Subject: Survey aircraft for our first customers

Hello,

We are a young company that maps farmland, quarries and power lines. We need a fixed-wing unmanned aircraft, and we need the first ones in our pilots' hands this season. After that we expect to take 20 a year. It is a mid-priced product: we watch the cost, but a late aircraft hurts us more than a slightly dearer one.

It must carry up to 7.9 kg of payload and never weigh more than 25 kg at take-off, which is the limit of our permit. With only the survey camera we want to fly a working day, eight hours, at about 90 km/h. With the heaviest payload, three hours will do. We operate from short grass strips, so it must still fly at 65 km/h at full weight. We have no mains power out there, and a turnaround should take minutes.

The farm gates we pass with it assembled allow a span of 4.5 m. For the van, no piece may be longer than 2.1 m once it is taken apart.

Our camera is 100 x 60 x 44 mm plus its lens, weighs 0.55 kg, looks straight down and has a 1/4-20 socket in its back. Other payloads replace it. They fit within 120 x 120 mm and 80 mm height, and stand on four M5 screws on a 100 mm square.

Please allow for 3.8 g in flight, 3 g in a hard landing, and a touch-down that sinks at 1 m/s. The aircraft will stand in full sun at 40 °C.

One dead battery or one broken switch lead must not cost us the aircraft. Someone standing beside it must be able to stop the propeller, and so must the pilot by radio.

Regards,
Head of flight operations

# The design

**Eight hours in the air settles the power**

I start with energy. If drag is a twelfth of the weight, a 20 kg aircraft needs 16 N at 25 m/s, or 400 W. Through a propeller of 60 % efficiency that is 0.67 kW at the shaft. Eight hours take 5.3 kWh, and at 0.2 kWh/kg the batteries alone would weigh 27 kg, more than the permit allows for everything. A small petrol engine at about 0.5 kg/kWh burns 2.7 kg. So it is petrol, which also refuels in minutes. I buy a 28 cc two-stroke of 2.6 kW. The tank holds 5.6 litres, 4.1 kg.

**Where the propeller goes**

A tractor engine would blow exhaust and oil over a camera in the nose. I put the engine behind the wing and keep the nose for payload and electronics. The tail then has to get past the propeller. Two booms from the wing would do it, but they need two tubes and two sockets, and make the wing panels awkward to take off. One low boom under the propeller is simpler. It limits the propeller: with the shaft 499 mm above the ground and the boom's top at about 251, a 500 mm propeller would touch. The 445 mm one clears by 26 mm. The tailplane sits on top of the fin, 622 mm up, clear of grass and stones.

**A wing for 65 km/h**

At 25 kg and 18 m/s, a wing of 1.07 m² needs a lift coefficient of 1.15, which a thick plain section should reach, with flaps in hand. A 3 m span with the same chords would need 1.5. I take 4.0 m, inside the 4.5 m gate.

The panels slide on a carbon joiner tube, 30 mm outside and 27 inside. At 3.8 g each half of the wing lifts 466 N, with its centre 0.9 m out: 420 N m, or 460 MPa in the tube. That is high, so the tube must have most of its fibres lengthwise, and I want one proof-loaded. Beyond the joiner, two carbon strips of 12 x 3 take over. Where the joiner ends, 218 N m over 43 mm gives 5 kN, or 140 MPa.

**Skins without a laminating shop**

Glass laminate would be lighter and stiffer, but every shell costs mould time and handwork, and the first aircraft are urgent. I form the long skins from ASA sheet over tools. That asks for open half shells without undercuts, so nose and boom part on their middle plane and the wing at its leading edge. Glass tape backs the main seams.

A 0.8 mm skin over the 112 mm from spar to rear spar would bulge by millimetres. Webs of rigid PVC foam cut the gaps behind the nose to between 33 and 38 mm over most of the span. They are routed, because PVC must not go under a laser. ASA also grows far more with heat than the carbon strips, so the flat lower skins get 1.5 mm of foam behind them.

The centre body, keel, tips and hatches are sintered PA12: sculpted shapes, no tools, 20 sets a year. The centre body's flanks are 1.8 mm thick, and rails, wing sockets and screw seats are grown in. Sintered holes wander a little, so of the two holes that locate the keel, and of the two seats for the tailplane's bolted feet, one is a slot. The ribs of wing and tailplane, the formers and the bulkhead are laser-cut birch plywood, most of them with tabs or notches that set their positions. The control surfaces are cedar, routed with one flat face down. The tank is rotation-moulded HDPE.

**Boom and tail**

A 32 x 1.5 mm carbon tube carries the tail inside the boom shells. A tailplane load of 60 N, its whole 0.158 m² at lift coefficient 1 and 90 km/h, acts 1.29 m behind the socket: 77 N m and 74 MPa. The tube is bonded into the keel for good. A joint there would add mass where the moment is largest, and the van allows the length.

**Landing on grass**

Two main wheels and a steered nose wheel keep the aircraft level on the ground. Three g puts 368 N on each main wheel. The legs are flat 7075-T6 springs, 6 mm thick and 52 mm wide at the root, laser-cut, bent soft and then hardened. Where a leg leaves its plate the moment is 109 N m, giving 350 MPa against a yield of about 500.

The nose wheel trails on a link that pushes a plunger into a spring inside the leg. With 7.6 kg acting on it, 1 m/s brings 3.8 J. The spring takes 3.5 J in its 10 mm stroke and a polyurethane buffer should take 1.3 J more. The small gear parts are turned or milled from bar, since 20 sets justify no tooling.

**Nine servos**

At 90 km/h the air's pressure is 383 Pa. I put all of it on each surface, acting at 40 % of its chord.

- Flap: 0.8 N m at the hinge, and at most 0.6 at the servo through an 18 mm arm.
- Aileron: 0.24 N m.
- Elevator: 0.14 N m.
- Rudder: 0.8 N m.

The standard servos give 0.67 N m continuously and 2 N m stalled; the thin ones at the elevators and throttle give 0.35 and 1. Full rudder is therefore for moments only. So is steering at a standstill: 30 N on the nose wheel, 32 mm of trail and a friction of 0.8 make 0.8 N m.

**Payload, supply and fuel**

A plywood plate on two rails runs through the nose and is glued into a bulkhead, which four M4 screws hold to the body. Two guides in the nose shell steady its front half. The nose slides off once six M3 screws are out and one plug is parted, and payload, batteries and electronics lie open. The camera hangs on four gel mounts. Other payloads bolt on just ahead of the bulkhead. From 2.5 kg on, the batteries move into a bay below the plate to keep the balance.

Two 7.4 V packs of 12 Ah feed servos and avionics through diodes. Those for the servos are transistors switched as diodes: nine stalled servos draw 21 A, which would make 10 W in a plain diode of 0.5 V, but makes 0.9 W in 2 milliohms. The master switch is closed to turn the aircraft off, so a broken lead changes nothing in flight. A third pack feeds the ignition: 0.8 A for eight hours is 6.4 Ah of its 12. The flight packs can feed it too, as each of the three has its own diode ahead of the ignition's cut-off and switch. That switch has two poles side by side, each on its own lead, since a single broken lead would stop the engine.

The bulkhead has a sponge seal, and its three plugs have different keys. Behind it lie the tank, hoses, ignition and leads, and the plugs and the master switch there are sealed. Air enters through the keel. A 60 ml header tank feeds the engine in any attitude. Wing leads run behind the spar, and tail leads inside the boom tube.

**Order of work**

Firewall, gear plate, keel and, from the front, the tank go into the centre body. The boom is built round its tube and bonded in. Then come the legs, the engine on four rubber mounts, and the payload frame that closes the body. Nose, wings and tailplane follow; their plugs are mated by hand before each joint closes. The propeller goes on last. One M4 screw holds each wing and two M5 hold the tailplane. The top hatch opens the ignition and header tank.

**Check against the brief**

- Span: met, 4.0 m.
- Longest piece: met, 1.89 m of the 2.1 allowed, for body and boom, with the payload frame unbolted.
- Payload of 7.9 kg within 25 kg: met, but not with a full tank. I budgeted 13.55 kg empty with the camera. My weight list comes to about 15.5, so I miss my own budget by 2 kg, which skins and centre body would have to lose, and full payload leaves 2.2 kg for fuel.
- Eight hours with the camera: to be tested; 2.7 kg of fuel expected, 4.1 on board. Avionics and camera take about 110 of the two flight packs' 178 Wh, so the servos may draw 8 W on average.
- Three hours at full payload: to be tested; 0.43 kg/h makes 1.3 kg.
- 90 km/h: to be tested. The propeller's pitch of 250 mm at 8,600 rpm allows 129 km/h before slip.
- Flying at 65 km/h: to be tested.
- Camera and payload interfaces: met. The plate has an opening of 106 x 64 mm for the camera, which hangs on a 1/4-20 screw, and four 5.5 mm holes on a 100 mm square. A payload 120 mm wide and 80 high keeps about 20 mm from the shell on each side.
- 3.8 g: to be tested, with the joiner as the critical piece.
- 3 g on the main wheels: met by calculation for legs and gear plate, where the same 109 N m on the 74 mm left beside window and bolt hole gives 245 MPa; the body's rails, the axles and the wheels are to be tested.
- Main legs at 1 m/s: met by calculation. With the wing still carrying the weight, 25 kg brings 12.5 J. Even without its taper each leg would spring back from a bend of at least 47 mm under 368 N, so the pair stores at least 17 J.
- Nose wheel at 1 m/s: to be tested.
- Sun: to be tested. I expect the lower skins to stay flat up to 55 K above their bonding temperature, and dark paint may come close. If it goes beyond, the blue undersides must become white.
- One dead battery or switch lead: met, if the pilot lands early once a pack is dead. Either flight pack can feed all servos (21 A of its 30), any pack the ignition, and either lead of the ignition switch keeps the engine running. With the ignition pack dead, the flight packs empty sooner: the ignition's 5.9 W bring their load from 22 to 28 W, and their 178 Wh last 6.4 hours.
- Stopping the propeller: met, by switch and by radio. At the master switch, only 250 mm ahead of the propeller, a hand could reach the blades. The ignition switch is therefore on the nose's right flank, ahead of the wing and 606 mm from the propeller, with its leads through the nose's plug. The master switch is for use with the engine stopped.
- Turnaround in minutes: to be tested. Fuel goes in through a valve in the belly, but fresh batteries mean taking the nose off, and the nose wheel with it, so each aircraft needs a stand for the body, which isn't in the model yet. Without mains power the packs must arrive charged; how many spare sets a day takes has to be worked out.
- First aircraft this season: to be proved; the formed skins and the tank are what needs moulds.
- Cost: not costed.

The balance point should move between about 22 and 36 % of the mean chord with the load. That is a wide range, and every new payload needs a balance check.

design.py (build123d, millimetres) builds the pieces and their assembly, and ends with product, the parts list, where each made piece names the folder of its shop programs. Its other words: bodies: what moves as one, the first standing still; joins: how the copies of a body hold; joints: a tree, each at 0 in the pose drawn; stops: copies that meet at the end of a range; loops: pins that close a linkage; followers: pushed along until they touch; rolls: how it runs on the floor; springs: their two ends; cables: drawn only; order: each copy with the way it comes from, and how far; show: about six seconds of the product at work; along: threaded on before the wire is fixed; bends: pressed aside as the other moves; carries: the load of its use; yearly: how many are made in a year; spec: the ratings, loads, sizes and flows of such a product; drives: what moves each axis; tools: tool points with their payload; balances: it walks, flies, swims or balances; tolerances: datums, sizes and fits that matter, by piece. Part 1 of 5:

FILE: design.py
"""X runs aft from the nose, y along the right wing, z up from the ground. A side is -1 (left) or 1 (right)."""
import cmath
import functools
import math

from build123d import *


# ---------------------------------------------------------------- materials and fits
SKIN = "ASA"
MOULDING = "PA12"
CORE = "cedar"
BOND = 0.1  # glue line
TRIM = 0.08  # formed skins end this far short of what they butt against
SEAT = 0.03  # bearing seats are this much over size, for retaining compound
PLAY = 0.2  # tab and slot, and glue line in the curved shells
SLOT_RUN = 1.2  # of two locating holes in a sintered piece, one is a slot this much longer than wide, which points at the other
M5_COARSE = 5.8  # clearance hole, ISO 273 coarse, between sintered pieces
PLY = {"thin": 3, "usual": 4, "thick": 6, "heavy": 9}  # birch plywood
TAPE_W, TAPE_T = 20, 0.3  # glass tape behind the seams: cured in one shell, it is the bonding flange for the other

# ---------------------------------------------------------------- fuselage
JOINT_X = 974  # the nose comes off here
BOOM_X = 1353  # the boom is bonded on here
KEEL_Z = 238  # seam between centre body and keel
RUDDER_X = 2720
FIN_TOP = 585
NOSE_WALL, BODY_WALL, BOOM_WALL = 1.3, 1.8, 1
# rows: x, bottom, top, half width, height of the widest line, fullness above it and below it (2 is an ellipse)
POD = [
    (0, 364, 376, 6, 370, 2, 2), (6, 353, 389, 16, 370, 2, 2), (22, 339, 404, 26, 369, 2, 2), (55, 320, 423, 37, 367, 2.1, 2.1),
    (110, 299, 442, 47, 365, 2.1, 2.1), (200, 276, 461, 58, 362, 2.2, 2.2), (330, 252, 478, 69, 358, 2.3, 2.3),
    (500, 231, 490, 79, 354, 2.4, 2.4), (730, 214, 495, 87, 351, 2.5, 2.5), (890, 208, 494, 90, 350, 2.5, 2.5),
    (JOINT_X, 206, 493, 90, 350, 2.5, 2.5), (1035, 204, 493, 89, 349, 2.6, 2.6), (1100, 202, 493, 85, 346, 2.7, 2.7),
    (1170, 200, 493, 77, 340, 2.8, 2.8), (1230, 199, 492, 64, 322, 2.8, 2.9), (1272, 198, 486, 49, 280, 2.7, 2.8),
    (1294, 197, 460, 40, 248, 2.5, 2.5), (1307, 197, 410, 36, 236, 2.3, 2.4), (1320, 197, 345, 33, 231, 2.1, 2.3),
    (1335, 196, 296, 31, 229, 2, 2.2), (BOOM_X, 196, 272, 29, 228, 2, 2.2)]
NACELLE = [
    (976, 460, 486, 18, 472, 2, 2), (984, 455, 506, 34, 475, 2, 2), (1005, 452, 523, 47, 479, 2.1, 2.2), (1050, 450, 541, 57, 486, 2.2, 2.4),
    (1120, 449, 560, 63, 494, 2.3, 2.6), (1210, 449, 573, 65, 500, 2.4, 2.8), (1280, 450, 577, 62, 502, 2.7, 3),
    (1318, 451, 572, 56, 501, 2.8, 3), (1338, 452, 558, 50, 500, 3, 3), (1350, 453, 546, 45, 499, 3, 3)]
# the lines run on ahead of BOOM_X and above FIN_TOP, where the shells are trimmed
BOOM = [
    *POD[-3:], (1376, 195, 259, 27, 226, 2.1, 2.2), (1415, 194, 254, 26, 224, 2.2, 2.2), (1500, 191, 251, 25, 221, 2.2, 2.2),
    (1680, 186, 247, 24, 216, 2.2, 2.2), (1920, 179, 239, 23, 209, 2.2, 2.2), (2150, 172, 231, 22, 202, 2.2, 2.2),
    (2290, 168, 226, 21, 197, 2.2, 2.2), (2365, 166, 223, 21, 195, 2.2, 2.2), (2402, 165, 227, 20, 194, 2.1, 2.2),
    (2424, 165, 249, 20, 194, 2, 2.2), (2443, 165, 297, 20, 194, 2, 2.2), (2480, 165, 392, 20, 194, 2, 2.2),
    (2530, 165, 516, 20, 194, 2, 2.2), (2590, 166, 664, 19, 194, 1.8, 2.3), (2655, 168, 824, 16, 194, 1.5, 2.4),
    (RUDDER_X, 170, 984, 11, 194, 1.3, 2.5)]
FIREWALL_X = 1348  # outer face of the nacelle's end
END_WALL, FIREWALL_HOLE = 2.5, 16
FIREWALL_WAYS = {"ignition": (-19, 19), "throttle": (19, -19), "fuel": (-19, -19)}  # a grommet each, from the thrust line
HATCH_LINE = [(996, 546), (1014, 518), (1032, 512), (1254, 537), (1274, 546), (1284, 561), (1287, 590), (996, 590)]  # from the side
HATCH_SCREWS = [(1046, 511), (1266, 566)]  # x, and height of the seat
RING_X = (950, 989)  # joint ring
RING_WALL, RING_LEAD = 4.8, (4, 1.6)  # length and depth of the taper on its lip
BULKHEAD_X = 992
BULKHEAD_SEAL = (4, 2.9)  # the sponge strip round its edge: free and squeezed
ROOF_X = BULKHEAD_X + 8  # the pod's wall runs on under the nacelle as far as this, so that the seal bears all round
BULKHEAD_BOLTS = [(y, z) for z in (226, 477) for y in (-24, 24)]
STRAP_X, STRAP_T = (963, 982), 1.5  # screws and thickness of the two joint straps
STRAP_BUSH = 6  # spreads each screw's pull into the skin of centre body and keel
STRAP_ANGLE, FLANK_ANGLE, CHIN_ANGLE = 58, 34, -62  # round the section, from its widest line
NOSE_FORMERS = {"front": 408, "rear": 548}
CAMERA_X, CAMERA_PORT = 736, 64
PORT_GLASS = (58, 2, 224)  # diameter, thickness, height of its seat
FILLER_X = 1036
PITOT = (3, 2, 48)  # outside, bore, length
MASTER_SWITCH, SWITCH_FACE = (1274, 330), 50  # x and z on the body's right flank, and y of its nut
STOP_SWITCH = (918, 350)  # the ignition's, on the nose's right flank, at its widest line, where the skin is flat
KEEL_BOLTS, KEEL_SEAT = [(1274, -25), (1274, 25)], 216  # beside the front of the boom's socket
KEEL_PEG, KEEL_PEG_HOLE = 4, 4.3  # two pegs locate the keel on the body
KEEL_COLLAR = (1298, 270, 2.5)  # laps inside the body round the socket's mouth: front end, top and wall
KEEL_DRAINS = [(1256, 0), (1288, -9), (1288, 9)]
KEEL_INLETS, KEEL_INLET_D = [(1016, -14), (1016, 14)], 8  # air comes in here, sweeps the fuel bay, and leaves by the drains and the firewall's grommets
VENT_AT, VENT = (1072, 36, 190), (4, 3, 34)  # the tank's vent ends under the belly: its mouth; outside, bore, length

# ---------------------------------------------------------------- boom and fin
TUBE_D, TUBE_WALL, TUBE_LENGTH = 32, 1.5, 1328  # carbon tube inside the boom
TUBE = Location((1266, 0, 228), (0, 91.7, 0))
TUBE_SOCKET_D = 40  # in the keel
BOOM_FORMERS = {"1": BOOM_X + BOND, "2": 1700, "3": 2050, "4": 2370}
FIN_SPAR_X, FIN_POST_X = 2584, 2710
FIN_ROOT = ((2561, 2594), 208, (3, 250))  # the socket on the tube's end: x limits and top; thickness and top of the cheeks that lap the spar
FIN_SPAR_SLOTS, FIN_SPAR_SLOT = (295, 395, 475), (60, 13)
FIN_RIB_Z, FIN_RIB_T, FIN_RIB_FOOT = 346, 2.5, (17, 2)  # two half ribs carry the rudder servo: height, thickness, and their flange on the right skin
TRAY_FACE, TRAY_T, TRAY_PITCH = -2, 4, 9  # y at which the servo's tray bears on the ribs; thickness of its tabs, and pitch of the screws in each
FIN_HATCH = ((2602, 2694), (237, 418))  # x and z
FIN_FRAME_T = 4.5  # depth of its frame under the skin
FIN_SCREWS = [(x, z) for x in (2609, 2687) for z in (245, 410)]
FIN_TRAIL = 2795  # trailing edge at the top
FIN_FOOT_SCREWS = (2551, 2658)  # under the fin
SADDLE = (-80, 128, 40, 10)  # flare of the fin under the tailplane: its middle from the hinge line, length, width, height
# seam tapes: the shell's lines and wall, top (1) or bottom (-1), from and to
TAPES = {"Nose top tape": ("pod", NOSE_WALL, 1, (55, RING_X[0] - 2)), "Chin tape": ("pod", NOSE_WALL, -1, (55, NOSE_FORMERS["front"] - 2)),
         "Front belly tape": ("pod", NOSE_WALL, -1, (NOSE_FORMERS["rear"] + 6, CAMERA_X - CAMERA_PORT / 2 - 2)),
         "Rear belly tape": ("pod", NOSE_WALL, -1, (CAMERA_X + CAMERA_PORT / 2 + 2, RING_X[0] - 2)),
         "Boom top tape": ("boom", BOOM_WALL, 1, (BOOM_X + 6, 2550)), "Boom bottom tape": ("boom", BOOM_WALL, -1, (BOOM_X + 6, FIN_FOOT_SCREWS[0] - 10))}

# ---------------------------------------------------------------- wing and tailplane
# Both stand in a frame on the hinge line, whose xy plane holds the leading edge and parts the skins.
WING = Location((1268, 0, 470), (0, 3, 0))
TAIL = Location((2738, 0, 622), (0, 1, 0))
WING_WALL, TAIL_WALL = 0.8, 0.7
ROOT_Y, KINK_Y, TIP_Y, HALF_SPAN = 158, 1400, 1830, 2000
FLAT, FLAT_FROM = 10, 0.78  # the wing's flat underside: below the leading edge, and where it begins, as a share of the way from the hinge line to that edge
# rows: y, leading edge, crest, height at the crest and at the hinge line, depth of the underside, trailing edge
PANEL = [(ROOT_Y, -240, -128, 41, 16, FLAT, 85), (KINK_Y, -206, -128, 31, 6, FLAT, 53), (TIP_Y, -152, -92, 17, 2.5, FLAT, 42)]
WING_TIP = [PANEL[-1], (1890, -134, -80, 14, 2, 8, 38), (1950, -107, -61, 9, 1.5, 5, 33), (HALF_SPAN, -70, -36, 3, 1, 2, 27)]
ROOT_FLARE = (0, -24, 0, 4, 3, 3, 0)  # what the root fillet adds to the first row
TAILPLANE = [(0, -165, -100, 11, 4.8, 0, 57), (420, -96, -56, 6.5, 4.8, 0, 38)]
TAIL_TIP = [TAILPLANE[-1], (440, -78, -45, 5, 3.6, 0, 38), (456, -48, -27, 2, 1.5, 0, 38)]
TRAIL = 1.2  # thickness of all trailing edges
TIP_WALL, TIP_SPIGOT = 1.3, (10, 2)  # length of a tip's spigot, and depth of its inside under the skin
SPAR_X, CAP_W, CAP_T, SPAR_END = -128, 12, 3, 1700
REAR_SPAR_X = -10
RIBS = {"1": ROOT_Y, "2": 330, "3": 500, "4": 800, "5": 1100, "6": 1340, "7": 1620}  # inner face
WEB_T = 3
WING_WEBS = {"Front": (-172, (165, 1398)), "Middle": (-84, (165, 1816)), "Rear": (-48, (230, 1816))}  # front face, from and to
# The carbon caps hold the skins back when they warm. The flat of each lower skin is backed with the same foam, which trebles its stiffness:
# it stays flat up to 55 K above the temperature at which it was bonded
CORE_T, CORE_SPANS = 1.5, {"Front": (165, 1560), "Rear": (165, 1816)}
ROUTED_R = 2  # inside corners of the foam pieces, which are routed: PVC must not go under the laser
WING_LEADS = {"flap": (-63, 3), "aileron": (-30, 2)}  # their holes in the ribs
JOINER_AT, JOINER_D, JOINER_LENGTH = (-104.2, 12.5), 30, 1000
SLEEVE_D, SLEEVE_LENGTH = 32.2, 352
PACKER, PACKERS_AT = (160, 22), (247, 416)  # between sleeve and shear web, in the two inner bays
ROOT_SCREW_Y, ROOT_SCREW_HOLE = 180, 3.2  # the screw in each wing's top, over the joiner
ROOT_SADDLE = (14, 10)
JOINER_PLAY = 0.4  # to the stop in each sleeve
WING_PIN_AT, LOCK_PIN_AT, ROOT_PLUG_AT = (-205, 7), (-26, 4), (-60, 6)
LOCK_SCREW_Y = 142
TAIL_SPAR_X, TAIL_SPAR, TAIL_RIBS = -52, (10, 8, 610), {"1": 170, "2": 300}  # the spar is a carbon tube
TAIL_WEBS = {"Front": (-88, (123, 370)), "Rear": (-40, (12, 408))}
TAIL_BOLTS, TAIL_PLUG_X, TAIL_DOWEL_X = (-125, -32), -88, -14
TAIL_SEAT, TAIL_FOOT = 1.5, (13, -12)  # height of the bolts' seats; diameter and depth of the two feet that locate it in the fin cap
TAIL_FOOT_SEAT = TAIL_FOOT[0] + 0.4
SIDE_FOOT = (8, 15, -10.5)  # two more feet, under the spar, keep it from rolling: diameter, from the middle, depth

# ---------------------------------------------------------------- control surfaces
# Each is a wedge with one flat face, in a frame on its hinge axis.
HINGE_DROP, HINGE_GAP, HINGE_D = 3.2, 2.5, 3  # axis to the flat face and to the front face; shank of a hinge
HINGE_DEPTH, HINGE_REACH = 11, 24  # of the hole in the surface; of the barbed shank ahead of the axis
HINGE_BLOCK = (16, 16, (-2.36, 5))  # length, width, and its faces from the axis
BEVEL_Z, BEVEL = 1.8, 30
HORN_BALL, HORN_T, HORN_FRONT = (11, 21), 3, 6  # ball aft of the hinge and off the face; where the tab begins
# A horn's tab goes as deep as its wedge allows, in steps (x of the end, depth); glue keys it through a row of holes
HORN_TABS = {"Flap horn": [(15, 12), (24, 9.5), (33, 7), (42, 4.5)], "Aileron horn": [(12, 9), (20, 7), (28, 5), (36, 3)], "Horn": [(28, 4)]}
HORN_KEYS = (4, 7)  # the first hole from the tab's front, and their pitch
WING_HINGE = WING * Pos(0, 0, HINGE_DROP - FLAT)
TAIL_HINGE = TAIL * Pos(0, 0, -1.3)
RUDDER_HINGE = Location((RUDDER_X, -4, FIN_TOP - 1.5), (-90.5, 0, 0))
# ends: y, thickness, trailing edge; lift: how far the flat face rises aft; servo: x and z of its output; range: trailing edge down, or left, is positive
SURFACES = {
    "flap": dict(frame=WING_HINGE, ends=[(161, 24.3, 85), (1200, 16, 58)], lift=0, bevel=False, hinges=(220, 560, 870, 1150), horn=946, servo=(-60, 7.8), range=(0, 35)),
    "aileron": dict(frame=WING_HINGE, ends=[(1203, 15.8, 58), (1827, 10.7, 42)], lift=0, bevel=False, hinges=(1250, 1500, 1770), horn=1430, servo=(-55, 7.8), range=(-20, 15)),
    "elevator": dict(frame=TAIL_HINGE, ends=[(13, 9, 56), (417, 9, 38)], lift=4.5, bevel=True, hinges=(50, 215, 375), horn=101, servo=(-86, 0), range=(-20, 20)),
    "rudder": dict(frame=RUDDER_HINGE, ends=[(0, 13.5, 75), (411, 20.5, 146)], lift=4, bevel=True, hinges=(40, 145, 365), horn=270, servo=(-57, 6.4), range=(-25, 25))}
WING_HATCH = ((-50, 32), (-52, 22))  # x from the servo's output, y from the horn
TAIL_HATCH = ((-38, 24), (-58, 16))
RUDDER_HORN = (5, 5)  # how far aft its horn is moved, and the floor of its slot
HATCH_T, HATCH_EDGE, HATCH_LAP = 1.2, 4.5, 7  # thickness; screws from the edge; lap of its frame on the skin
HATCH_LAND, HATCH_CORNER = (9, 8.5), 2  # how far a wing hatch lies on its frame, in x and y; the corners of the frame's opening
HATCH_RIB, HATCH_RIB_PLAY = 8, 0.5  # height of a wing hatch's two inner ribs, and their play in that opening

# ---------------------------------------------------------------- servos and linkages
SERVO_L, SERVO_W, SERVO_UP, SERVO_DOWN, SERVO_AX = 40.4, 20, 10, 26.7, 10.1  # standard case, from the ears' underside
SERVO_EARS, EAR_T = 54.5, 2.5
EAR_HOLES = [(x, y) for x in (-34.85, 14.65) for y in (-5, 5)]
THIN_L, THIN_W, THIN_DOWN, THIN_AX = 30, 10, 22, 7.5  # wing servo, 10 thick
THIN_LUGS = [(-26.5, -2), (11.5, -2), (-7.5, -26)]
SPLINE_D, SPLINE_TOP = 5.9, 15.4  # 25 teeth
ARM_FACE, ARM_T, BALL_RISE = 17, 3, 5
ARMS = {"Long servo arm": 26, "Short servo arm": 18}
RODS = {"Short pushrod": 46, "Long pushrod": 76}
SOCKET_L = 20  # a ball link, from its ball to its end

# ---------------------------------------------------------------- landing gear
AXLE_X, TRACK, WHEEL_R = 1222, 670, 59
WHEEL_W, RIM_R, HUB_W, SPOKES = 32, 40, 24, 5
LEG_T, LEG_ROOT_W, LEG_FOOT_W, LEG_ANGLE, LEG_RADIUS = 6, 52, 22, 29, 36
LEG_Y = (2, 52, 312)  # inner end, shoulder and foot, on the upper face
LEG_BOLTS = [(-15, 12), (15, 24)]
LEG_BREAK = 0.4  # chamfer on its long edges
LEG_HOLES = (6.6, 6.2)  # for the bolts and the axle
GEAR_T = 6  # the gear plate carries the legs' moment from side to side
GEAR_PLATE = [(-62, -48), (42, -37), (42, 37), (-62, 48)]  # from the axles
GEAR_SCREWS = [(-53, 39), (34, 29)]  # through the body's rails into a tapped bar, each side
GEAR_RIBS = [(1160, 390), (1262, 315)]  # they lead the rails' load up the body's walls: x and top
TAPPED_BAR = (11, 4)
STRUT_X, STRUT_D, STRUT_BORE, STRUT_TAP = 506, 16, 13, 11
STRUT_FOOT = (17.5, 2)  # the flange on which the knee sits
STRUT_Z = (109.5, 229.5, 283.3)  # lower end, bearing shoulder, top
KNEE_AT, NOSE_AXLE_AT = (493, 100), (538, 38)
NOSE_WHEEL_R, NOSE_WHEEL_W, NOSE_RIM_R, NOSE_HUB_W = 38, 24, 24, 18
LINK_T, KNEE_TRAVEL = 6, 36  # the wheel rises 38
HEEL, HEEL_R = (16, -3), 6  # the round heel that lifts the plunger: its centre, from the knee
HEEL_LAND = (17.4, 22.5)  # the flat that meets the strut's end at full travel: from and to, aft of the knee
LINK_HOLES = (4.05, 4.1)  # pivot, and the fork's screws
PINCH_AT = (492, 119)
KNEE_HOLES = [(KNEE_AT, 4), (PINCH_AT, 3.4)]  # in the left ear; the right one is tapped M3
FORK_T, FORK_IN, FORK_OUT, FORK_HOLE, FORK_SCREWS = 10, 13.5, 17, 4.1, (52, 62)
FORK_SLOT, LINK_BAND = LINK_T + 0.1, 0.03  # the link slips into the fork; its thickness is held to this either way
# The spring (19 N/mm) stores 3.5 J in the plunger's 10 mm; the buffer inside it, which the plunger's stem presses, takes 1.3 J more and damps the rebound.
# A touch-down at 1 m/s brings 3.8 J. The wheel begins to give at 90 N and meets its stop at about 145 N; the loaded aircraft stands on it with about 30 N.
PLUNGER_L, SPRING_L, SPRING_FREE, SPRING_D, SPRING_WIRE, SPRING_COILS = 24, 87, 100.5, 12.5, 2.5, 21
PLUNGER_STEM, BUFFER = (6, 36), (6.5, 50)  # diameter and length
STEERING_BEARING = (12, 24, 6)  # 6901
HOUSING_L, HOUSING_D, HOUSING_BORE = 54, 29, 21.5
GEAR_FLOORS = {"lower": 243, "upper": 276}
FLOOR_LAND = 1.5  # at the lower floor's edges
STEER_SERVO = Location((438, 0, 239), (0, 180, 0))
STEER_ARM_T, STEER_ARM_Z, STEER_ARM_R, STEER_ARM_BORE = 5, 222, 12.5, STRUT_D + 0.05
SERVO_WELL = ((418, 479), (-15, 15))  # opening in the belly

# ---------------------------------------------------------------- engine and fuel
THRUST_Z, CYLINDER_X, PROP_X = 499, 1446, 1524
PROP_D, PROP_PITCH, PROP_HUB, PROP_ANGLE = 445, 250, 18, 48
BOBBIN_H = 15
MOUNTS = {"Bobbin": (20, 6, 18, 2), "Damper": (15, 4, 10, 1.5)}  # diameter, thread and length of the studs, thickness of the plates
BOBBINS = [(0, 34), (0, -34), (32, 0), (-32, 0)]
ENGINE_BOLTS = [(y, z) for y in (-30, 30) for z in (-30, 30)]  # four M5 on a square of 60
PLATE_T, PLATE_TOP, STANDOFF_L, STANDOFF_D, STANDOFF_TAP = 4, 64, 40, 12, 12
PLATE_X = FIREWALL_X + BOBBIN_H
PLATE_HOLE = 14  # in line with the firewall's ways; those of ignition and fuel have a grommet
FLANGE_X = PLATE_X + PLATE_T + STANDOFF_L
SILENCER_AT, SILENCER_SCREWS = (-50, 55), [(1434, 46), (1458, 31)]  # heights above the crankshaft
THROTTLE_SERVO = Location((1347, -4, 441), (90, 0, 0))
THROTTLE_X = 1414
BRACKET_SCREWS = [(0, 426), (16, 426)]
TANK = [(998, 71), (1100, 68), (1258, 43)]  # x, half width; 5.6 litres, and 4 clear of the body all the way in
TANK_Z, TANK_R, TANK_WALL = (256, 464), 30, 3
STOPPER_X, STOPPER_D, TANK_STRAP_X, STRAP_W = 1090, 22, 1118, 16
TANK_TRAY = [(1000, 60), (1140, 50), (1158, 31), (1250, 22)]  # x, half width
TRAY_Z = 250
CLUNK_X, CLUNK = 1218, (14, 12)  # the weighted felt filter follows the fuel on a limp hose: where it lies; diameter and height
SHELF_X, SHELF_Z = (1126, 1272), 521  # the shelf of ignition unit and header tank
SHELF_TOP = SHELF_Z + PLY["thin"]
IGNITION_X, IGNITION = 1232, (64, 38, 24)
HEADER_X, HEADER = 1158, (58, 46, 30)
SHELF_STRAPS = {"Ignition": (IGNITION_X, IGNITION), "Header": (HEADER_X, HEADER)}

# ---------------------------------------------------------------- payload frame, all
DECK_Z = 336  # underside of the payload plate
DECK_TOP = DECK_Z + PLY["usual"]
DECK_MIDDLE = (DECK_Z + DECK_TOP) / 2
DECK = [(135, 37), (155, 43.5), (380, 46), (500, 46), (545, 62), (BULKHEAD_X, 62)]  # x, half width
RAIL_Y, RAIL_TABS = 36, (245, 350, 470, 612, 830, 915)
RAIL_FEET, UPRIGHT = (-85, -20, 115), 38  # heights of a rail's tabs in the bulkhead, from the plate; depth of its upright at the plate
GUIDE_Y, GUIDE = DECK[2][1] + 0.4, (6.5, 8, 13)  # bottom of a guide's channel; its lips, its back and half its height
# The balance point is at 36 % of the mean chord as drawn, and 33 % fuelled. A payload is bolted on top of the plate, before the bulkhead, in place of the camera;
# from 2.5 kg on, the packs go one by one into the bay under it, which their leads reach through the camera's window: with 5.5 kg it is at 31 % dry and 30 % fuelled.
# The full payload brings it to 22 %, or to 25 % with its centre 30 further aft; it leaves 2.2 kg for fuel within the 25 kg, and a full tank leaves 6 kg for payload.
PAYLOAD_KG = 7.9
PAYLOAD_X, PAYLOAD_BOLTS = 880, [(x, y) for x in (-50, 50) for y in (-50, 50)]
PACK, PACK_X, PACK_STRAPS = (186, 46, 32), 248, (195, 295)
# In the bay (x 800 to 986, z 257 to 335) two packs stand on edge between the rails, and the third lies flat under them.
# Each strap runs under the plate through a notch in both rails, back in through the round holes below the notches, and round the packs.
BAY_STRAPS = (853, 939)
RAIL_HOLES = [(640, 14), (700, 16), (760, 18), (808, 18), (BAY_STRAPS[0], 22), (896, 22), (BAY_STRAPS[1], 28)]  # x, diameter
STRAP_SLOT = 3
LOOM_NOTCH_X = 807
NOSE_PLUG = (BULKHEAD_X - 14, DECK_Z + 36)  # x and z of the nose's connector, in the right rail's upright
AIRSPEED_AT = (490, -40)  # on the upper gear floor
BOARD, BOARD_X, BOARD_RISE = (120, 76, 1.6), 478, 10
BOARD_AT = Location((BOARD_X, 0, DECK_TOP + BOARD_RISE), (0, 0, 180))  # the packs' plugs lie aft
BOARD_HOLES = [(x, y) for x in (-55, 55) for y in (-29, 29)]
BOARD_PLUGS = {"pack A": (-48, -17), "pack B": (-48, 0), "ignition pack": (-48, 17), "wing loom": (51, 11), "tail loom": (51, -14),
               "autopilot": (28, 33), "avionics": (0, 33), "ignition": (-18, 33), "steering": (36, -33), "camera": (22, -33),
              "stop A": (32, 17), "stop B": (16, 22)}
CAMERA = (100, 60, 44)
TRAY_X = 612
DAMPERS = [(x, y) for x in (-52, 52) for y in (-50, 50)]  # the same pattern under camera plate and avionics tray
POD_PLUGS = {"wing loom": 477, "tail loom": 221, "ignition": 238}  # heights of the connectors in the bulkhead
PLUG, PLUG_ROOM = (24, 9, 12), 1.5  # a plug hangs on its lead, and has this much room in the piece that closes over it
PLUG_KEYS = {"Harness": 0, "Tail loom": -4, "Ignition": 4}  # where each kind has its key, so that no two on the bulkhead fit each other
LATCH_X, LATCH_W, LATCH_BARB = (9.8, 10.8), 4, (0.6, 2.6)  # a latch arm each side: its faces and width; height of its barb, and how deep it catches
ANTENNA_X = 376
RADIOS = {"Receiver": -17, "Modem": 16}  # under the plate, with their aerials down
TRAY_UNITS = {"Autopilot": 0, "Satellite receiver": 42, "Transponder": -42}
UNITS = {"Airspeed sensor": (24, 18, 12), "Receiver": (46, 28, 15, 70), "Modem": (54, 32, 14, 90), "Autopilot": (86, 45, 30),
         "Satellite receiver": (62, 26, 17), "Transponder": (54, 26, 13, 60), "Ignition unit": IGNITION}  # length, width, height, aerial
MOUNT_T = 2

LOW = (Align.CENTER, Align.CENTER, Align.MIN)
HIGH = (Align.CENTER, Align.CENTER, Align.MAX)
CUT = Mode.SUBTRACT
X, Y, Z = Vector(1, 0, 0), Vector(0, 1, 0), Vector(0, 0, 1)
SIDES = {"Left": -1, "Right": 1}


# ================================================================ features that many pieces share
def block(xs, ys, zs, mode=Mode.ADD):
    """A box between two values on each axis."""
    with Locations((sum(xs) / 2, sum(ys) / 2, sum(zs) / 2)):
        Box(*(abs(b - a) for a, b in (xs, ys, zs)), mode=mode)


def boss(at, way, d, length, mode=Mode.ADD):
    with Locations(facing(at, way)):
        Cylinder(d / 2, length, align=LOW, mode=mode)


def bore(at, way, d, depth):
    boss(at, way, d, depth, CUT)


def locating_slot(at, way, along, d, depth):
    """The room of a locating hole that is drawn out along a line."""
    with BuildPart() as room:
        with BuildSketch(Plane(at, x_dir=along, z_dir=way)):
            SlotCenterToCenter(SLOT_RUN, d)
        extrude(amount=depth)
    return room.part


def facing(at, way, across=None):
    """A place at a point, with its z axis along way."""
    return Plane(at, x_dir=across, z_dir=way).location


def point(where, x=0, y=0, z=0):
    return (where * Pos(x, y, z)).position


def heading(where, x=0, y=0, z=1):
    return point(where, x, y, z) - where.position


def polar(r, angle):
    return r * math.cos(math.radians(angle)), r * math.sin(math.radians(angle))


def both_sides(points):
    """A closed outline from its half above the x axis."""
    return [*points, *((x, -y) for x, y in reversed(points))]


def turned(profile):
    """A solid of revolution about z, from (radius, z) points."""
    with BuildPart() as part:
        with BuildSketch(Plane.XZ):
            Polygon(*profile, align=None)
        revolve(axis=Axis.Z)
    return part.part


def sleeve(outside, inside, length):
    with BuildPart() as part:
        Cylinder(outside / 2, length, align=LOW)
        Cylinder(inside / 2, length, align=LOW, mode=CUT)
    return part.part


def plate(sketch, thickness):
    with BuildPart() as part:
        extrude(sketch, amount=thickness, dir=Z)
    return part.part


def between(rows, key):
    """The row at key, on straight lines through the rows."""
    a, b = next(((a, b) for a, b in zip(rows, rows[1:]) if key <= b[0]), rows[-2:])
    return tuple(u + (v - u) * (key - a[0]) / (b[0] - a[0]) for u, v in zip(a, b))


# ================================================================ fuselage lines
def faired(rows, parts):
    """The rows, and more between them, on curves that never overshoot."""
    steps = [math.hypot(b[0] - a[0], max(abs(v - u) for u, v in zip(a[1:4], b[1:4]))) for a, b in zip(rows, rows[1:])]
    rates = [[(v - u) / h for u, v in zip(a, b)] for a, b, h in zip(rows, rows[1:], steps)]
    slopes = [rates[0], *([2 * p * q / (p + q) if p * q > 0 else 0 for p, q in zip(a, b)] for a, b in zip(rates, rates[1:])), rates[-1]]
    out = []
    for k, h in enumerate(steps):
        for t in (i / parts for i in range(parts)):
            out.append(tuple((1 + 2 * t) * (1 - t) ** 2 * a + t * (1 - t) ** 2 * h * p + t * t * (3 - 2 * t) * b + t * t * (t - 1) * h * q
                             for a, b, p, q in zip(rows[k], rows[k + 1], slopes[k], slopes[k + 1])))
    return [*out, rows[-1]]


@functools.cache
def lines(name, wall=0.0, parts=3):
    """Faired rows of the pod, nacelle or boom; with a wall, those of the room inside."""
    rows = faired({"pod": POD, "nacelle": NACELLE, "boom": BOOM}[name], parts)
    out = []
    for k, (x, low, top, half, *rest) in enumerate(rows):
        a, b = rows[max(k - 1, 0)], rows[min(k + 1, len(rows) - 1)]
        gain = [wall * math.hypot(1, (b[i] - a[i]) / (b[0] - a[0])) for i in (1, 2, 3)]
        out.append((x, low + gain[0], top - gain[1], half - gain[2], *rest))
    return out


def row_at(name, x, wall=0.0):
    return between(lines(name, wall, 24), x)


def rim(row, angle):
    """The point of a section at an angle round it: 0 is the right side, 90 the top."""
    x, low, top, half, mid, above, below = row
    c, s = polar(1, angle)
    n, high = (above, top - mid) if s > 0 else (below, mid - low)
    r = (abs(c) ** n + abs(s) ** n) ** (-1 / n)
    return Vector(x, half * r * c, mid + high * r * s)


def arc(row, start, end):
    """A section's curve between two angles, both of them right angles."""
    step = math.copysign(11.25, end - start)
    angles = [start + k * step for k in range(round((end - start) / step) + 1)]
    ways = [(rim(row, a + step / 100) - rim(row, a)).length * 100 for a in (start, end - step / 100)]
    tangents = [Vector(0, *polar(w, a + 8 * step)) for w, a in zip(ways, (start, end))]
    return Edge.make_spline([rim(row, a) for a in angles], tangents, parameters=list(range(len(angles))), scale=False)


def section(row):
    return Wire([arc(row, 0, 180), arc(row, 180, 360)])


def flank(row, side):
    """The two curves of one side of a section, from its top to its bottom."""
    return [arc(row, 90, 90 - 90 * side), arc(row, 90 - 90 * side, 90 - 180 * side)]


@functools.cache
def hull(name, wall=0.0, start=0, end=RUDDER_X):
    return Solid.make_loft([section(r) for r in lines(name, wall) if start <= r[0] <= end])


def half_shell(name, wall, side, end=RUDDER_X):
    """One side of a shell, parted at the middle plane."""
    wires = [Wire([*flank(a, side), Edge.make_line(rim(a, -90), rim(b, -90)), *flank(b, side), Edge.make_line(rim(b, 90), rim(a, 90))])
             for a, b in zip(lines(name), lines(name, wall)) if a[0] <= end]
    return Solid.make_loft(wires)


def former_outline(name, x, thickness, wall):
    """The face, in y and z, that fits inside a shell from x over a thickness."""
    a, b = (row_at(name, at, wall + BOND) for at in (x, x + thickness))
    row = (0, max(a[1], b[1]), min(a[2], b[2]), min(a[3], b[3]), *a[4:])
    return Plane.YZ.to_local_coords(Face(section(row)))


def half_width(name, x, z, wall=0.0):
    _, low, top, half, mid, above, below = row_at(name, x, wall)
    n, high = (above, top - mid) if z > mid else (below, mid - low)
    return half * (1 - (abs(z - mid) / high) ** n) ** (1 / n)


def skin_height(name, x, y, wall, up):
    _, low, top, half, mid, above, below = row_at(name, x, wall)
    n, high = (above, top - mid) if up > 0 else (below, low - mid)
    return mid + high * (1 - abs(y / half) ** n) ** (1 / n)


def on_pod(x, angle, side):
    """A place on the pod's skin at the joint, with z pointing out and x aft."""
    row, angle = row_at("pod", x), 90 - side * (90 - angle)
    along = rim(row_at("pod", JOINT_X), angle + 1) - rim(row_at("pod", JOINT_X), angle - 1)
    return facing(rim(row_at("pod", JOINT_X), angle) + X * (x - JOINT_X), along.cross(X), X)


def across(x):
    """The place of a former whose front face is at x."""
    return Plane.YZ.offset(x).location


def tube_z(x):
    return TUBE.position.Z + (x - TUBE.position.X) * heading(TUBE).Z / heading(TUBE).X


# ================================================================ aerofoils
def inset_line(points, inset):
    """A curve that starts upright at the leading edge, moved inwards; its last point keeps its x."""
    out = [(points[0][0] + inset, 0)]
    for a, p, b in zip(points, points[1:], [*points[2:], points[-1]]):
        dx, dz = b[0] - a[0], b[1] - a[1]
        run = math.hypot(dx, dz)
        out.append((p[0], p[1] - inset * run / dx) if p is b else (p[0] + inset * dz / run, p[1] - inset * dx / run))
    return out


def crown(row, inset=0.0):
    """The cambered surface from the leading edge to the hinge line, as (x, height) points."""
    _, nose, crest, top, rear, *_ = row
    front = [(nose + (crest - nose) * (1 - c), top * s * (0.8 + 0.2 * s)) for c, s in (polar(1, 11.25 * k) for k in range(9))]
    back = [(crest * (1 - t), top - (top - rear) * (1.5 - 0.5 * t) * t * t) for t in (k / 6 for k in range(1, 7))]
    return inset_line(front + back, inset)


def chin(row, inset=0.0):
    """The wing's underside from the leading edge to where it turns flat, as (x, depth) points."""
    nose, deep = row[1], row[5]
    points = inset_line([(nose * (FLAT_FROM + (1 - FLAT_FROM) * c), deep * s * (1.25 - 0.25 * s * s)) for c, s in (polar(1, 15 * k) for k in range(7))], inset)
    return [*points[:-1], (points[-1][0], deep - inset)]


def foil_side(row, up, inset=0.0):
    """The edges of the upper (1) or lower (-1) surface, and its two ends. A row with no flat underside is symmetric."""
    flat = up < 0 and row[5]
    points = [Vector(x, row[0], up * z) for x, z in (chin if flat else crown)(row, inset)]
    ways = [Z * (points[1].Z - points[0].Z), X * (points[-1].X - points[-2].X) if flat else points[-1] - points[-2]]
    edges = [Edge.make_spline(points, ways, parameters=list(range(len(points))), scale=False)]
    if flat:
        points.append(Vector(0, row[0], points[-1].Z))
        edges.append(Edge.make_line(*points[-2:]))
    return edges, points[0], points[-1]


def foil(row, inset=0.0, whole=False):
    """A closed section to the hinge line, or whole, to the trailing edge."""
    (upper, _, a), (lower, _, b) = foil_side(row, 1, inset), foil_side(row, -1, inset)
    edge = -row[5] or -TRAIL / 2
    corners = [a, Vector(row[6], row[0], edge + TRAIL), Vector(row[6], row[0], edge), b] if whole else [a, b]
    return Wire([*upper, *(Edge.make_line(p, q) for p, q in zip(corners, corners[1:])), *lower])


def foil_body(rows, inset=0.0, whole=False, ruled=True):
    return Solid.make_loft([foil(row, inset, whole) for row in rows], ruled)


def foil_skin(rows, up, wall):
    wires = []
    for row in rows:
        (outer, a, b), (inner, c, d) = foil_side(row, up), foil_side(row, up, wall)
        wires.append(Wire([*outer, Edge.make_line(b, d), *inner, Edge.make_line(c, a)]))
    return Solid.make_loft(wires, ruled=True)


def foil_height(rows, y, x, inset, up=1):
    """Height of the upper or the lower surface at a point of the plan."""
    edges = foil_side(between(rows, abs(y)), up, inset)[0]
    return between([(p.X, p.Z) for p in (edge @ (k / 80) for edge in edges for k in range(1, 81))], x)[1]


def rib_outline(rows, y, inset):
    return Plane.XZ.to_local_coords(Face(foil((0, *between(rows, y)[1:]), inset)))


def handed(rows, side):
    return [(side * row[0], *row[1:]) for row in rows]


def tip_to_tip(rows):
    return handed(rows[:0:-1], -1) + rows


def surface_frame(name):
    """The place of a control surface at rest."""
    return SURFACES[name]["frame"] * Rot(0, -SURFACES[name]["lift"], 0)


def servo_seat(name, side):
    """The place of a surface's servo, with its arm in the plane of the horn."""
    surface = SURFACES[name]
    x, z = surface["servo"]
    return surface["frame"] * facing((x, side * (surface["horn"] - ARM_FACE + ARM_T / 2), z), Y * side, X)


def hatch_outline(name, side, grow=0.0):
    """The x and y limits of a servo hatch in the wing or tailplane."""
    (x0, x1), (y0, y1) = TAIL_HATCH if name == "elevator" else WING_HATCH
    x, y = SURFACES[name]["servo"][0], SURFACES[name]["horn"]
    return (x + x0 - grow, x + x1 + grow), (side * (y + y0 - grow), side * (y + y1 + grow))


def hatch_screws(name, side):
    xs, ys = hatch_outline(name, side, -HATCH_EDGE)
    return [(x, y) for x in xs for y in ys]


def window(xs, ys, r, mode=Mode.ADD):
    """A rounded rectangle between limits, in the open sketch."""
    with Locations((sum(xs) / 2, sum(ys) / 2)):
        RectangleRounded(abs(xs[1] - xs[0]), abs(ys[1] - ys[0]), r, mode=mode)


def holes(places, d):
    """Round holes in the open sketch."""
    with Locations(*places):
        Circle(d / 2, mode=CUT)


def notch(xs, ys):
    """A square cut between limits, in the open sketch."""
    with Locations((sum(xs) / 2, sum(ys) / 2)):
        Rectangle(abs(xs[1] - xs[0]), abs(ys[1] - ys[0]), mode=CUT)


def prism(plane, xs, ys, r, depth):
    """A rounded rectangle on a plane, extruded along the plane's normal."""
    with BuildPart() as part:
        with BuildSketch(plane):
            window(xs, ys, r)
        extrude(amount=depth)
    return part.part


# ================================================================ seam tapes and foam webs, all
def seam_tape(name):
    shell, wall, up, (start, end) = TAPES[name]

    def side(x, t):
        ys = [(TAPE_W / 2 - t) * k / 3 for k in range(-3, 4)]
        return Edge.make_spline([Vector(x, y, skin_height(shell, x, y, wall + PLAY + t, up)) for y in ys], parameters=list(range(len(ys))))

    sides = [(side(x, 0), side(x, TAPE_T)) for x in (start, *(row[0] for row in lines(shell, 0.0, 6) if start + 2 < row[0] < end - 2), end)]
    return Solid.make_loft([Wire([a, Edge.make_line(a @ 1, b @ 1), b, Edge.make_line(b @ 0, a @ 0)]) for a, b in sides], ruled=True)


def tape_room(name, x, wall, depth):
    """Flats at the top and bottom of a former, in its open sketch."""
    _, low, top, *_ = row_at(name, x, wall)
    notch((-100, 100), (top - depth, 700))
    notch((-100, 100), (0, low + depth))


def nose_tape(rows, wall, span, side):
    """It lines a leading edge, across the seam of the two skins."""
    room = foil_body(handed(rows, side), wall + BOND)
    ys = [span[0], *(row[0] for row in rows[1:-1]), span[1]]
    with BuildPart() as tape:
        with BuildSketch():
            Polygon(*[(between(rows, y)[1] + TAPE_W / 2, side * y) for y in ys], (-300, side * ys[-1]), (-300, side * ys[0]), align=None)
        extrude(amount=30, both=True)
        add(room, mode=Mode.INTERSECT)
        add(room.moved(Pos(2 * TAPE_T, 0, 0)), mode=CUT)
    return tape.part


def web_edge(rows, wall, x, y, up):
    return up * min(up * foil_height(rows, y, at, wall + BOND, up) for at in (x, x + WEB_T))


def web_lap(rows, wall, x, y):
    """The height at which a web and a rib are half-lapped."""
    return round((web_edge(rows, wall, x, y, 1) + web_edge(rows, wall, x, y, -1)) / 2)


def rib_slot(at, angle):
    """A routed slot for a rib, in the open sketch: it is square as far as a point, and ends round beyond it."""
    with Locations(Pos(*at) * Rot(0, 0, angle) * Pos(-25, 0)):
        SlotCenterToCenter(50, PLY["thin"] + 2 * BOND, mode=CUT)


def foam_web(rows, wall, x, span, ribs, bays=(), core=0):
    """It fills the depth between the skins, or between the upper skin and a core, and bridges the servos' bays."""
    ys = sorted({*(span[0] + (span[1] - span[0]) * k / 12 for k in range(13)), *(row[0] for row in rows if span[0] < row[0] < span[1])})
    with BuildSketch() as web:
        Polygon(*[(y, web_edge(rows, wall, x, y, up) + core * (up < 0)) for up in (-1, 1) for y in ys[::-up]], align=None)
        for y in ribs:
            rib_slot((y + PLY["thin"] / 2, web_lap(rows, wall, x, y) + BOND), 90)
        for bay in bays:
            window(bay, (-20, 12), ROUTED_R, CUT)
    return plate(web.sketch, WEB_T)


def rib_notches(rows, wall, webs, y):
    """Room for the nose tape and the foam webs, in the open sketch of a rib whose inner face is at y."""
    notch((-300, between(rows, y + PLY["thin"])[1] + TAPE_W / 2 + 0.5), (-20, 50))
    for x, span in webs.values():
        if span[0] < y < span[1]:
            notch((x - BOND, x + WEB_T + BOND), (web_lap(rows, wall, x, y), 50))


# ================================================================ nose
def nose_half(side):
    with BuildPart() as shell:
        add(half_shell("pod", NOSE_WALL, side, JOINT_X))
        block((TRIM, JOINT_X - TRIM), (side * TRIM, side * 100), (150, 550), Mode.INTERSECT)
        add(prism(Plane.XY.offset(200), *SERVO_WELL, 3, 60), mode=CUT)
        bore((STRUT_X, 0, 200), Z, HOUSING_D + 1, 60)
        bore((CAMERA_X, 0, 200), Z, CAMERA_PORT, 60)
        if side > 0:
            bore((STOP_SWITCH[0], 100, STOP_SWITCH[1]), -Y, 6.3, 20)
        strap = on_pod(STRAP_X[0], STRAP_ANGLE, side)
        bore(point(strap, z=3), -heading(strap), 3.4, 8)
    return shell.part


def make_left_nose_shell():
    return nose_half(-1)


def make_right_nose_shell():
    return nose_half(1)


def pod_band(x0, x1, inset, taper=0.0):
    return Solid.make_loft([section(row_at("pod", x0, inset)), section(row_at("pod", x1, inset + taper))], ruled=True)


def body_screws(*angles):
    """The places on the skin of the nose's screws that pass the centre body or the keel."""
    return [on_pod(STRAP_X[1], angle, side) for side in (-1, 1) for angle in angles or (STRAP_ANGLE, FLANK_ANGLE, CHIN_ANGLE)]


def strap_places():
    return [on_pod(STRAP_X[0], STRAP_ANGLE, side) for side in (-1, 1)]


def make_joint_ring():
    """Bonded in the nose; its tapered lip finds its way into the centre body."""
    lip = RING_X[1] - RING_LEAD[0]
    with BuildPart() as ring:
        add(pod_band(RING_X[0], JOINT_X - 0.5, NOSE_WALL + PLAY))
        add(pod_band(RING_X[0] + 2, lip, BODY_WALL + 0.4))
        add(pod_band(lip, RING_X[1], BODY_WALL + 0.4, RING_LEAD[1]))
        add(pod_band(RING_X[0] - 1, RING_X[1] + 1, RING_WALL), mode=CUT)
        for where in strap_places() + body_screws():
            boss(point(where, z=-3.5), -heading(where), 9, 5)
            bore(where.position, -heading(where), 4, 10)
    return ring.part


def plug_window(z):
    """The seat of a connector, in the open sketch of a former."""
    notch((-PLUG[0] / 2 - BOND, PLUG[0] / 2 + BOND), (z - PLUG[1] / 2 - BOND, z + PLUG[1] / 2 + BOND))


def nose_former(which):
    x, (_, back, high) = NOSE_FORMERS[which], GUIDE
    cheeks = (-1, 1) * (which == "front")  # they hold the payload plate's guides
    with BuildSketch() as room:
        add(former_outline("pod", x, PLY["usual"], NOSE_WALL + 13))
        notch((-100, 100), (0, DECK_Z - 44))
        for side in cheeks:
            notch((side * (GUIDE_Y + 1), side * 100), (DECK_MIDDLE - high - 9, DECK_MIDDLE + high + 9))
    with BuildSketch() as former:
        add(former_outline("pod", x, PLY["usual"], NOSE_WALL))
        add(room.sketch, mode=CUT)
        tape_room("pod", x, NOSE_WALL, 1.5)
        for z in [GEAR_FLOORS["upper"]] + [GEAR_FLOORS["lower"]] * (which == "rear"):
            notch((-15.1, 15.1), (z - BOND, z + PLY["thick"] + BOND))
        for side in cheeks:
            notch((0, side * (GUIDE_Y + back + BOND)), (DECK_MIDDLE - high - BOND, DECK_MIDDLE + high + BOND))
    return plate(former.sketch, PLY["usual"])


def make_front_nose_former():
    return nose_former("front")


def make_rear_nose_former():
    return nose_former("rear")


def make_plate_guide():
    """A channel with a funnel, which catches the payload plate's edge as the nose slides on, and holds it up and down."""
    (lips, back, high), slot = GUIDE, PLY["usual"] / 2 + 0.3
    with BuildPart() as channel:
        for x, y, z in ((-4, 0, slot), (10, 0, slot), (30, back - 2, high - 1.5)):
            with BuildSketch(Plane.YZ.offset(x)):
                Polygon(*both_sides([(-lips - 1, z), (y, z)])[::-1], align=None)
        loft(ruled=True)
    with BuildPart() as guide:
        block((-4, 30), (-lips, back), (-high, high))
        add(channel.part, mode=CUT)
    return guide.part


def steering_screws():
    return [point(STEER_SERVO, x, y) for x, y in EAR_HOLES]


def servo_window():
    """The x and y limits of the steering servo's window."""
    x = STEER_SERVO.position.X
    return (x - SERVO_AX - 0.3, x - SERVO_AX + SERVO_L + 0.3), (-SERVO_W / 2 - 0.3, SERVO_W / 2 + 0.3)

FLOOR_X = (NOSE_FORMERS["front"] + PLY["usual"], NOSE_FORMERS["rear"])  # two floors carry the steering housing, and hand its load to the shells


def floor_outline(z):
    """The plan of a floor that meets the shells at a height, in its open sketch."""
    x0, x1 = FLOOR_X
    edge = [(x, half_width("pod", x, z, NOSE_WALL + BOND)) for x in (x0 + (x1 - x0) * k / 8 for k in range(9))]
    Polygon(*both_sides(edge)[::-1], align=None)


def make_lower_gear_floor():
    """Its edges follow the belly, and end in an upright land."""
    with BuildPart() as floor:
        with BuildSketch():
            floor_outline(GEAR_FLOORS["lower"] + PLY["thick"] - FLOOR_LAND)
        extrude(amount=PLY["thick"])
        add(hull("pod", NOSE_WALL + BOND, 0, JOINT_X).moved(Pos(0, 0, -GEAR_FLOORS["lower"])), mode=Mode.INTERSECT)
        block((FLOOR_X[1] - 1, FLOOR_X[1] + PLY["usual"]), (-15, 15), (0, PLY["thick"]))
        add(prism(Plane.XY, *servo_window(), 0.5, PLY["thick"]), mode=CUT)
        bore((STRUT_X, 0, 0), Z, HOUSING_D + PLAY, PLY["thick"])
        for at in steering_screws():
            bore((at.X, at.Y, 0), Z, 2.3, 4.5)
    return floor.part


def make_upper_gear_floor():
    x0, x1 = FLOOR_X
    with BuildSketch() as floor:
        floor_outline(GEAR_FLOORS["upper"])
        with Locations((x0, 0), (x1, 0)):
            Rectangle(2 * PLY["usual"], 30)
        holes([(STRUT_X, 0)], HOUSING_D + PLAY)
        window((x0 + 8, STRUT_X - 32), (-26, 26), 10, CUT)
    return plate(floor.sketch, PLY["thick"])


def make_servo_spacer():
    (x0, x1), (y0, y1) = SERVO_WELL
    with BuildSketch() as spacer:
        window((x0 + 0.6, x1 - 0.6), (y0 + 0.6, y1 - 0.6), 3)
        notch(*servo_window())
        holes([(p.X, p.Y) for p in steering_screws()], 2)
    return plate(spacer.sketch, PLY["usual"])


def make_joint_strap():
    pitch = STRAP_X[1] - STRAP_X[0]
    with BuildSketch() as strap:
        with Locations((pitch / 2, 0)):
            SlotOverall(pitch + 13, 10)
        holes([(0, 0), (pitch, 0)], 3.4)
    return plate(strap.sketch, STRAP_T)


def make_strap_bush():
    return sleeve(STRAP_BUSH, 3.1, BODY_WALL)


def make_port_ring():
    """Bonded in the camera port; it carries the glass."""
    d, thickness, z = PORT_GLASS
    with BuildPart() as ring:
        boss((CAMERA_X, 0, 200), Z, CAMERA_PORT - PLAY, z + thickness + 1 - 200)
        add(pod_band(CAMERA_X - CAMERA_PORT, CAMERA_X + CAMERA_PORT, -0.3), mode=Mode.INTERSECT)
        bore((CAMERA_X, 0, 200), Z, d - 2, 40)
        bore((CAMERA_X, 0, z), Z, d + 0.4, 10)
    return ring.part


def make_pitot_bush():
    return turned([(1.55, -8), (2.7, -8), (3, -7.7), (3, 0), (5.5, 0), (5.5, 0.6), (2.6, 3), (1.55, 3)])


def make_pitot_tube():
    return sleeve(*PITOT)


# ================================================================ centre body
def wing_root(inset=0.0, half=ROOT_Y - 0.5):
    """The wing's centre section, which swells into a fillet at the body."""
    rows = []
    for y in (half * (k / 8 - 1) for k in range(17)):
        swell = 1 / (1 + (y / 72) ** 4) - 1 / (1 + (half / 72) ** 4)
        rows.append((y, *(a + b * swell for a, b in zip(PANEL[0][1:], ROOT_FLARE[1:]))))
    return foil_body(rows, inset, whole=not inset, ruled=False).moved(WING)


def root_plug(side):
    return WING * facing((ROOT_PLUG_AT[0], side * (ROOT_Y - 0.2), ROOT_PLUG_AT[1]), Y * side, X)


def hatch_cutter(gap):
    with BuildPart() as cutter:
        with BuildSketch(Plane.XZ) as line:
            Polygon(*HATCH_LINE, align=None)
            fillet([v for v in line.vertices() if 1000 < v.X and v.Y < 580], 15)
            offset(amount=gap, kind=Kind.INTERSECTION)
        extrude(amount=80, both=True)
    return cutter.part


def gear_plate_outline(grow=0.0):
    return [(AXLE_X + x + math.copysign(grow, x), y + math.copysign(grow, y)) for x, y in GEAR_PLATE]


def leg_bolts():
    return [(AXLE_X + side * x, side * y) for side in (-1, 1) for x, y in LEG_BOLTS]


def gear_screws():
    return [(AXLE_X + x, side * y) for side in (-1, 1) for x, y in GEAR_SCREWS]


def keel_pegs():
    return [(1100, side * (half_width("pod", 1100, KEEL_Z) - 7)) for side in (-1, 1)]


@functools.cache
def body_shell():
    """Centre body and keel as one hollow shape, with all that stands inside them."""
    stub = ROOT_Y - 4.5
    with BuildPart() as inside:
        with BuildSketch(Plane.XY.offset(KEEL_Z)):  # flanges of the keel seam
            window((BULKHEAD_X + 5, KEEL_COLLAR[0] - 1), (-100, 100), 1)
            Polygon(*both_sides([(x, half_width("pod", x, KEEL_Z) - 11) for x in (990, 1060, 1130, 1190, 1250, 1300)])[::-1], align=None, mode=CUT)
        extrude(amount=2.5, both=True)
        with BuildSketch(Plane.XY.offset(KEEL_Z + 1)):  # rails over the gear plate
            window((AXLE_X + GEAR_PLATE[0][0] - 3, KEEL_BOLTS[0][0] + 7), (-100, 100), 1)
            Polygon(*both_sides([(1150, 25), (1290, 17)])[::-1], align=None, mode=CUT)
        extrude(amount=TRAY_Z - KEEL_Z - 1)
        for x, top in GEAR_RIBS:
            with BuildSketch(Plane.YZ.offset(x)):
                window((-100, 100), (TRAY_Z - 2, top), 1)
                add(former_outline("pod", x, 4, BODY_WALL + 7), mode=CUT)
            extrude(amount=4)
        for x, y in KEEL_BOLTS:
            boss((x, y, 190), Z, 13, KEEL_Z + 2 - 190)
        block((1001, 1009), (-100, 100), (TRAY_Z - 5, TRAY_Z))  # under the tank tray
        for y, z in BULKHEAD_BOLTS:
            block((BULKHEAD_X + PLY["usual"], BULKHEAD_X + 13), (y - math.copysign(7, y), math.copysign(70, y)), (z - 7, z + 7))
        for side in (-1, 1):
            block(SHELF_X, (side * 46, side * 67), (SHELF_Z - 3, SHELF_Z))
        x, z = HATCH_SCREWS[0]
        block((x - 6, x + 6), (-60, 60), (z - 7, z))
        boss((FILLER_X, 0, 190), Z, 16, 22)
        boss(VENT_AT, Z, 10, VENT[2] - 8)
    with BuildPart() as spar_box:  # in the wing's frame
        boss((JOINER_AT[0], -ROOT_Y, JOINER_AT[1]), Y, JOINER_D + 4, 2 * ROOT_Y)
        for side in (-1, 1):
            block((JOINER_AT[0] - 1, JOINER_AT[0] + 1), (side * 62, side * ROOT_Y), (-20, 50))
            boss((WING_PIN_AT[0], side * ROOT_Y, WING_PIN_AT[1]), -Y * side, 11, 20)
            block((LOCK_PIN_AT[0] - 8, LOCK_PIN_AT[0] + 8), (side * 131, side * ROOT_Y), (-20, LOCK_PIN_AT[1] + 8))
            block((ROOT_PLUG_AT[0] - 14, ROOT_PLUG_AT[0] + 14), (side * 146.5, side * ROOT_Y), (ROOT_PLUG_AT[1] - 6.5, ROOT_PLUG_AT[1] + 6.5))
    with BuildPart() as trailing_room:
        with BuildSketch(Plane.XZ):
            Polygon((-4, -8), (68, -8), (68, -6.5), (-4, 14.5), align=None)
        extrude(amount=stub - 0.5, both=True)
    with BuildPart() as room:
        add(hull("nacelle", BODY_WALL))
        add(pod_band(JOINT_X, ROOF_X, -0.3), mode=CUT)
        add(wing_root(1.6, stub))
        add(trailing_room.part.moved(WING))
        block((FIREWALL_X - END_WALL, 1400), (-60, 60), (440, 600), CUT)
        add(hull("pod", BODY_WALL, 900))
        block((BOOM_X - END_WALL, 1400), (-60, 60), (180, 300), CUT)
        add([inside.part, spar_box.part.moved(WING)], mode=CUT)
    with BuildPart() as shell:
        add([hull("pod", 0, JOINT_X), hull("nacelle"), wing_root()])
        block((FIREWALL_X, 1400), (-52, 52), (440, 600), CUT)
        add(room.part, mode=CUT)
        for y, z in BULKHEAD_BOLTS:
            bore((BULKHEAD_X, y, z), X, 5, 20)
        for where in body_screws():
            bore(point(where, z=3), -heading(where), STRAP_BUSH + BOND, 7)
    return shell.part


def make_centre_body():
    with BuildPart() as body:
        add(body_shell())
        block((900, 1400), (-200, 200), (100, KEEL_Z), CUT)
        add(hatch_cutter(0.2), mode=CUT)
        x, z = HATCH_SCREWS[1]
        block((x - 6, x + 30), (-6, 6), (z - 7, z))  # tongue for the hatch's rear screw
        block((x + 23, x + 30), (-6, 6), (z, z + 9.5))
        for x, z in HATCH_SCREWS:
            bore((x, 0, z), -Z, 4, 7)
        x, z = MASTER_SWITCH
        boss((x, SWITCH_FACE, z), -Y, 20, 10)
        bore((x, SWITCH_FACE - 3, z), -Y, 16, 12)
        bore((x, SWITCH_FACE + 1, z), -Y, 6.3, 5)
        for y, z in BOBBINS:
            bore((FIREWALL_X, y, THRUST_Z + z), -X, 6.6, END_WALL + 0.5)
        for y, z in FIREWALL_WAYS.values():
            bore((FIREWALL_X, y, THRUST_Z + z), -X, FIREWALL_HOLE, END_WALL + 0.5)
        with BuildSketch(Plane.XY.offset(KEEL_Z)):
            Polygon(*gear_plate_outline(PLAY), align=None)
        extrude(amount=GEAR_T + BOND, mode=CUT)
        for x, y in leg_bolts():
            bore((x, y, KEEL_Z), Z, 8, GEAR_T + 2)  # room for the bolts' tips
        left, right = keel_pegs()
        bore((*left, KEEL_Z), Z, KEEL_PEG_HOLE, 3)
        add(locating_slot((*right, KEEL_Z), Z, Y, KEEL_PEG_HOLE, 3), mode=CUT)
        for x, y in gear_screws():
            bore((x, y, KEEL_Z), Z, 5.5, TRAY_Z - KEEL_Z)
        for x, y in KEEL_BOLTS:
            bore((x, y, KEEL_Z), Z, 6, TRAY_Z - KEEL_Z)
        bore(point(TUBE, z=-3), heading(TUBE), TUBE_SOCKET_D + 2 * PLAY, 100)  # room for the keel's boom socket
        bore(point(WING, JOINER_AT[0], -ROOT_Y, JOINER_AT[1]), Y, JOINER_D + 0.3, 2 * ROOT_Y)
        for side in (-1, 1):
            for (x, z), d, depth in ((JOINER_AT, JOINER_D + 0.3, 1), (WING_PIN_AT, 6.3, 22), (LOCK_PIN_AT, 10.3, 29)):
                bore(point(WING, x, side * ROOT_Y, z), -Y * side, d, depth)
                with Locations(facing(point(WING, x, side * (ROOT_Y - 0.5), z), -Y * side)):
                    Cone(d / 2 + 0.8, d / 2 - 0.2, 1, align=LOW, mode=CUT)  # lead-in
            seat = point(WING, LOCK_PIN_AT[0], side * LOCK_SCREW_Y, 2.5 - FLAT)
            bore(seat, -heading(WING), 8.2, 6)
            bore(seat, heading(WING), 4.4, 17)
            with Locations(root_plug(side)):
                Box(PLUG[0] + PLAY, PLUG[1] + PLAY, PLUG[2] + 1, align=HIGH, mode=CUT)
    return body.part
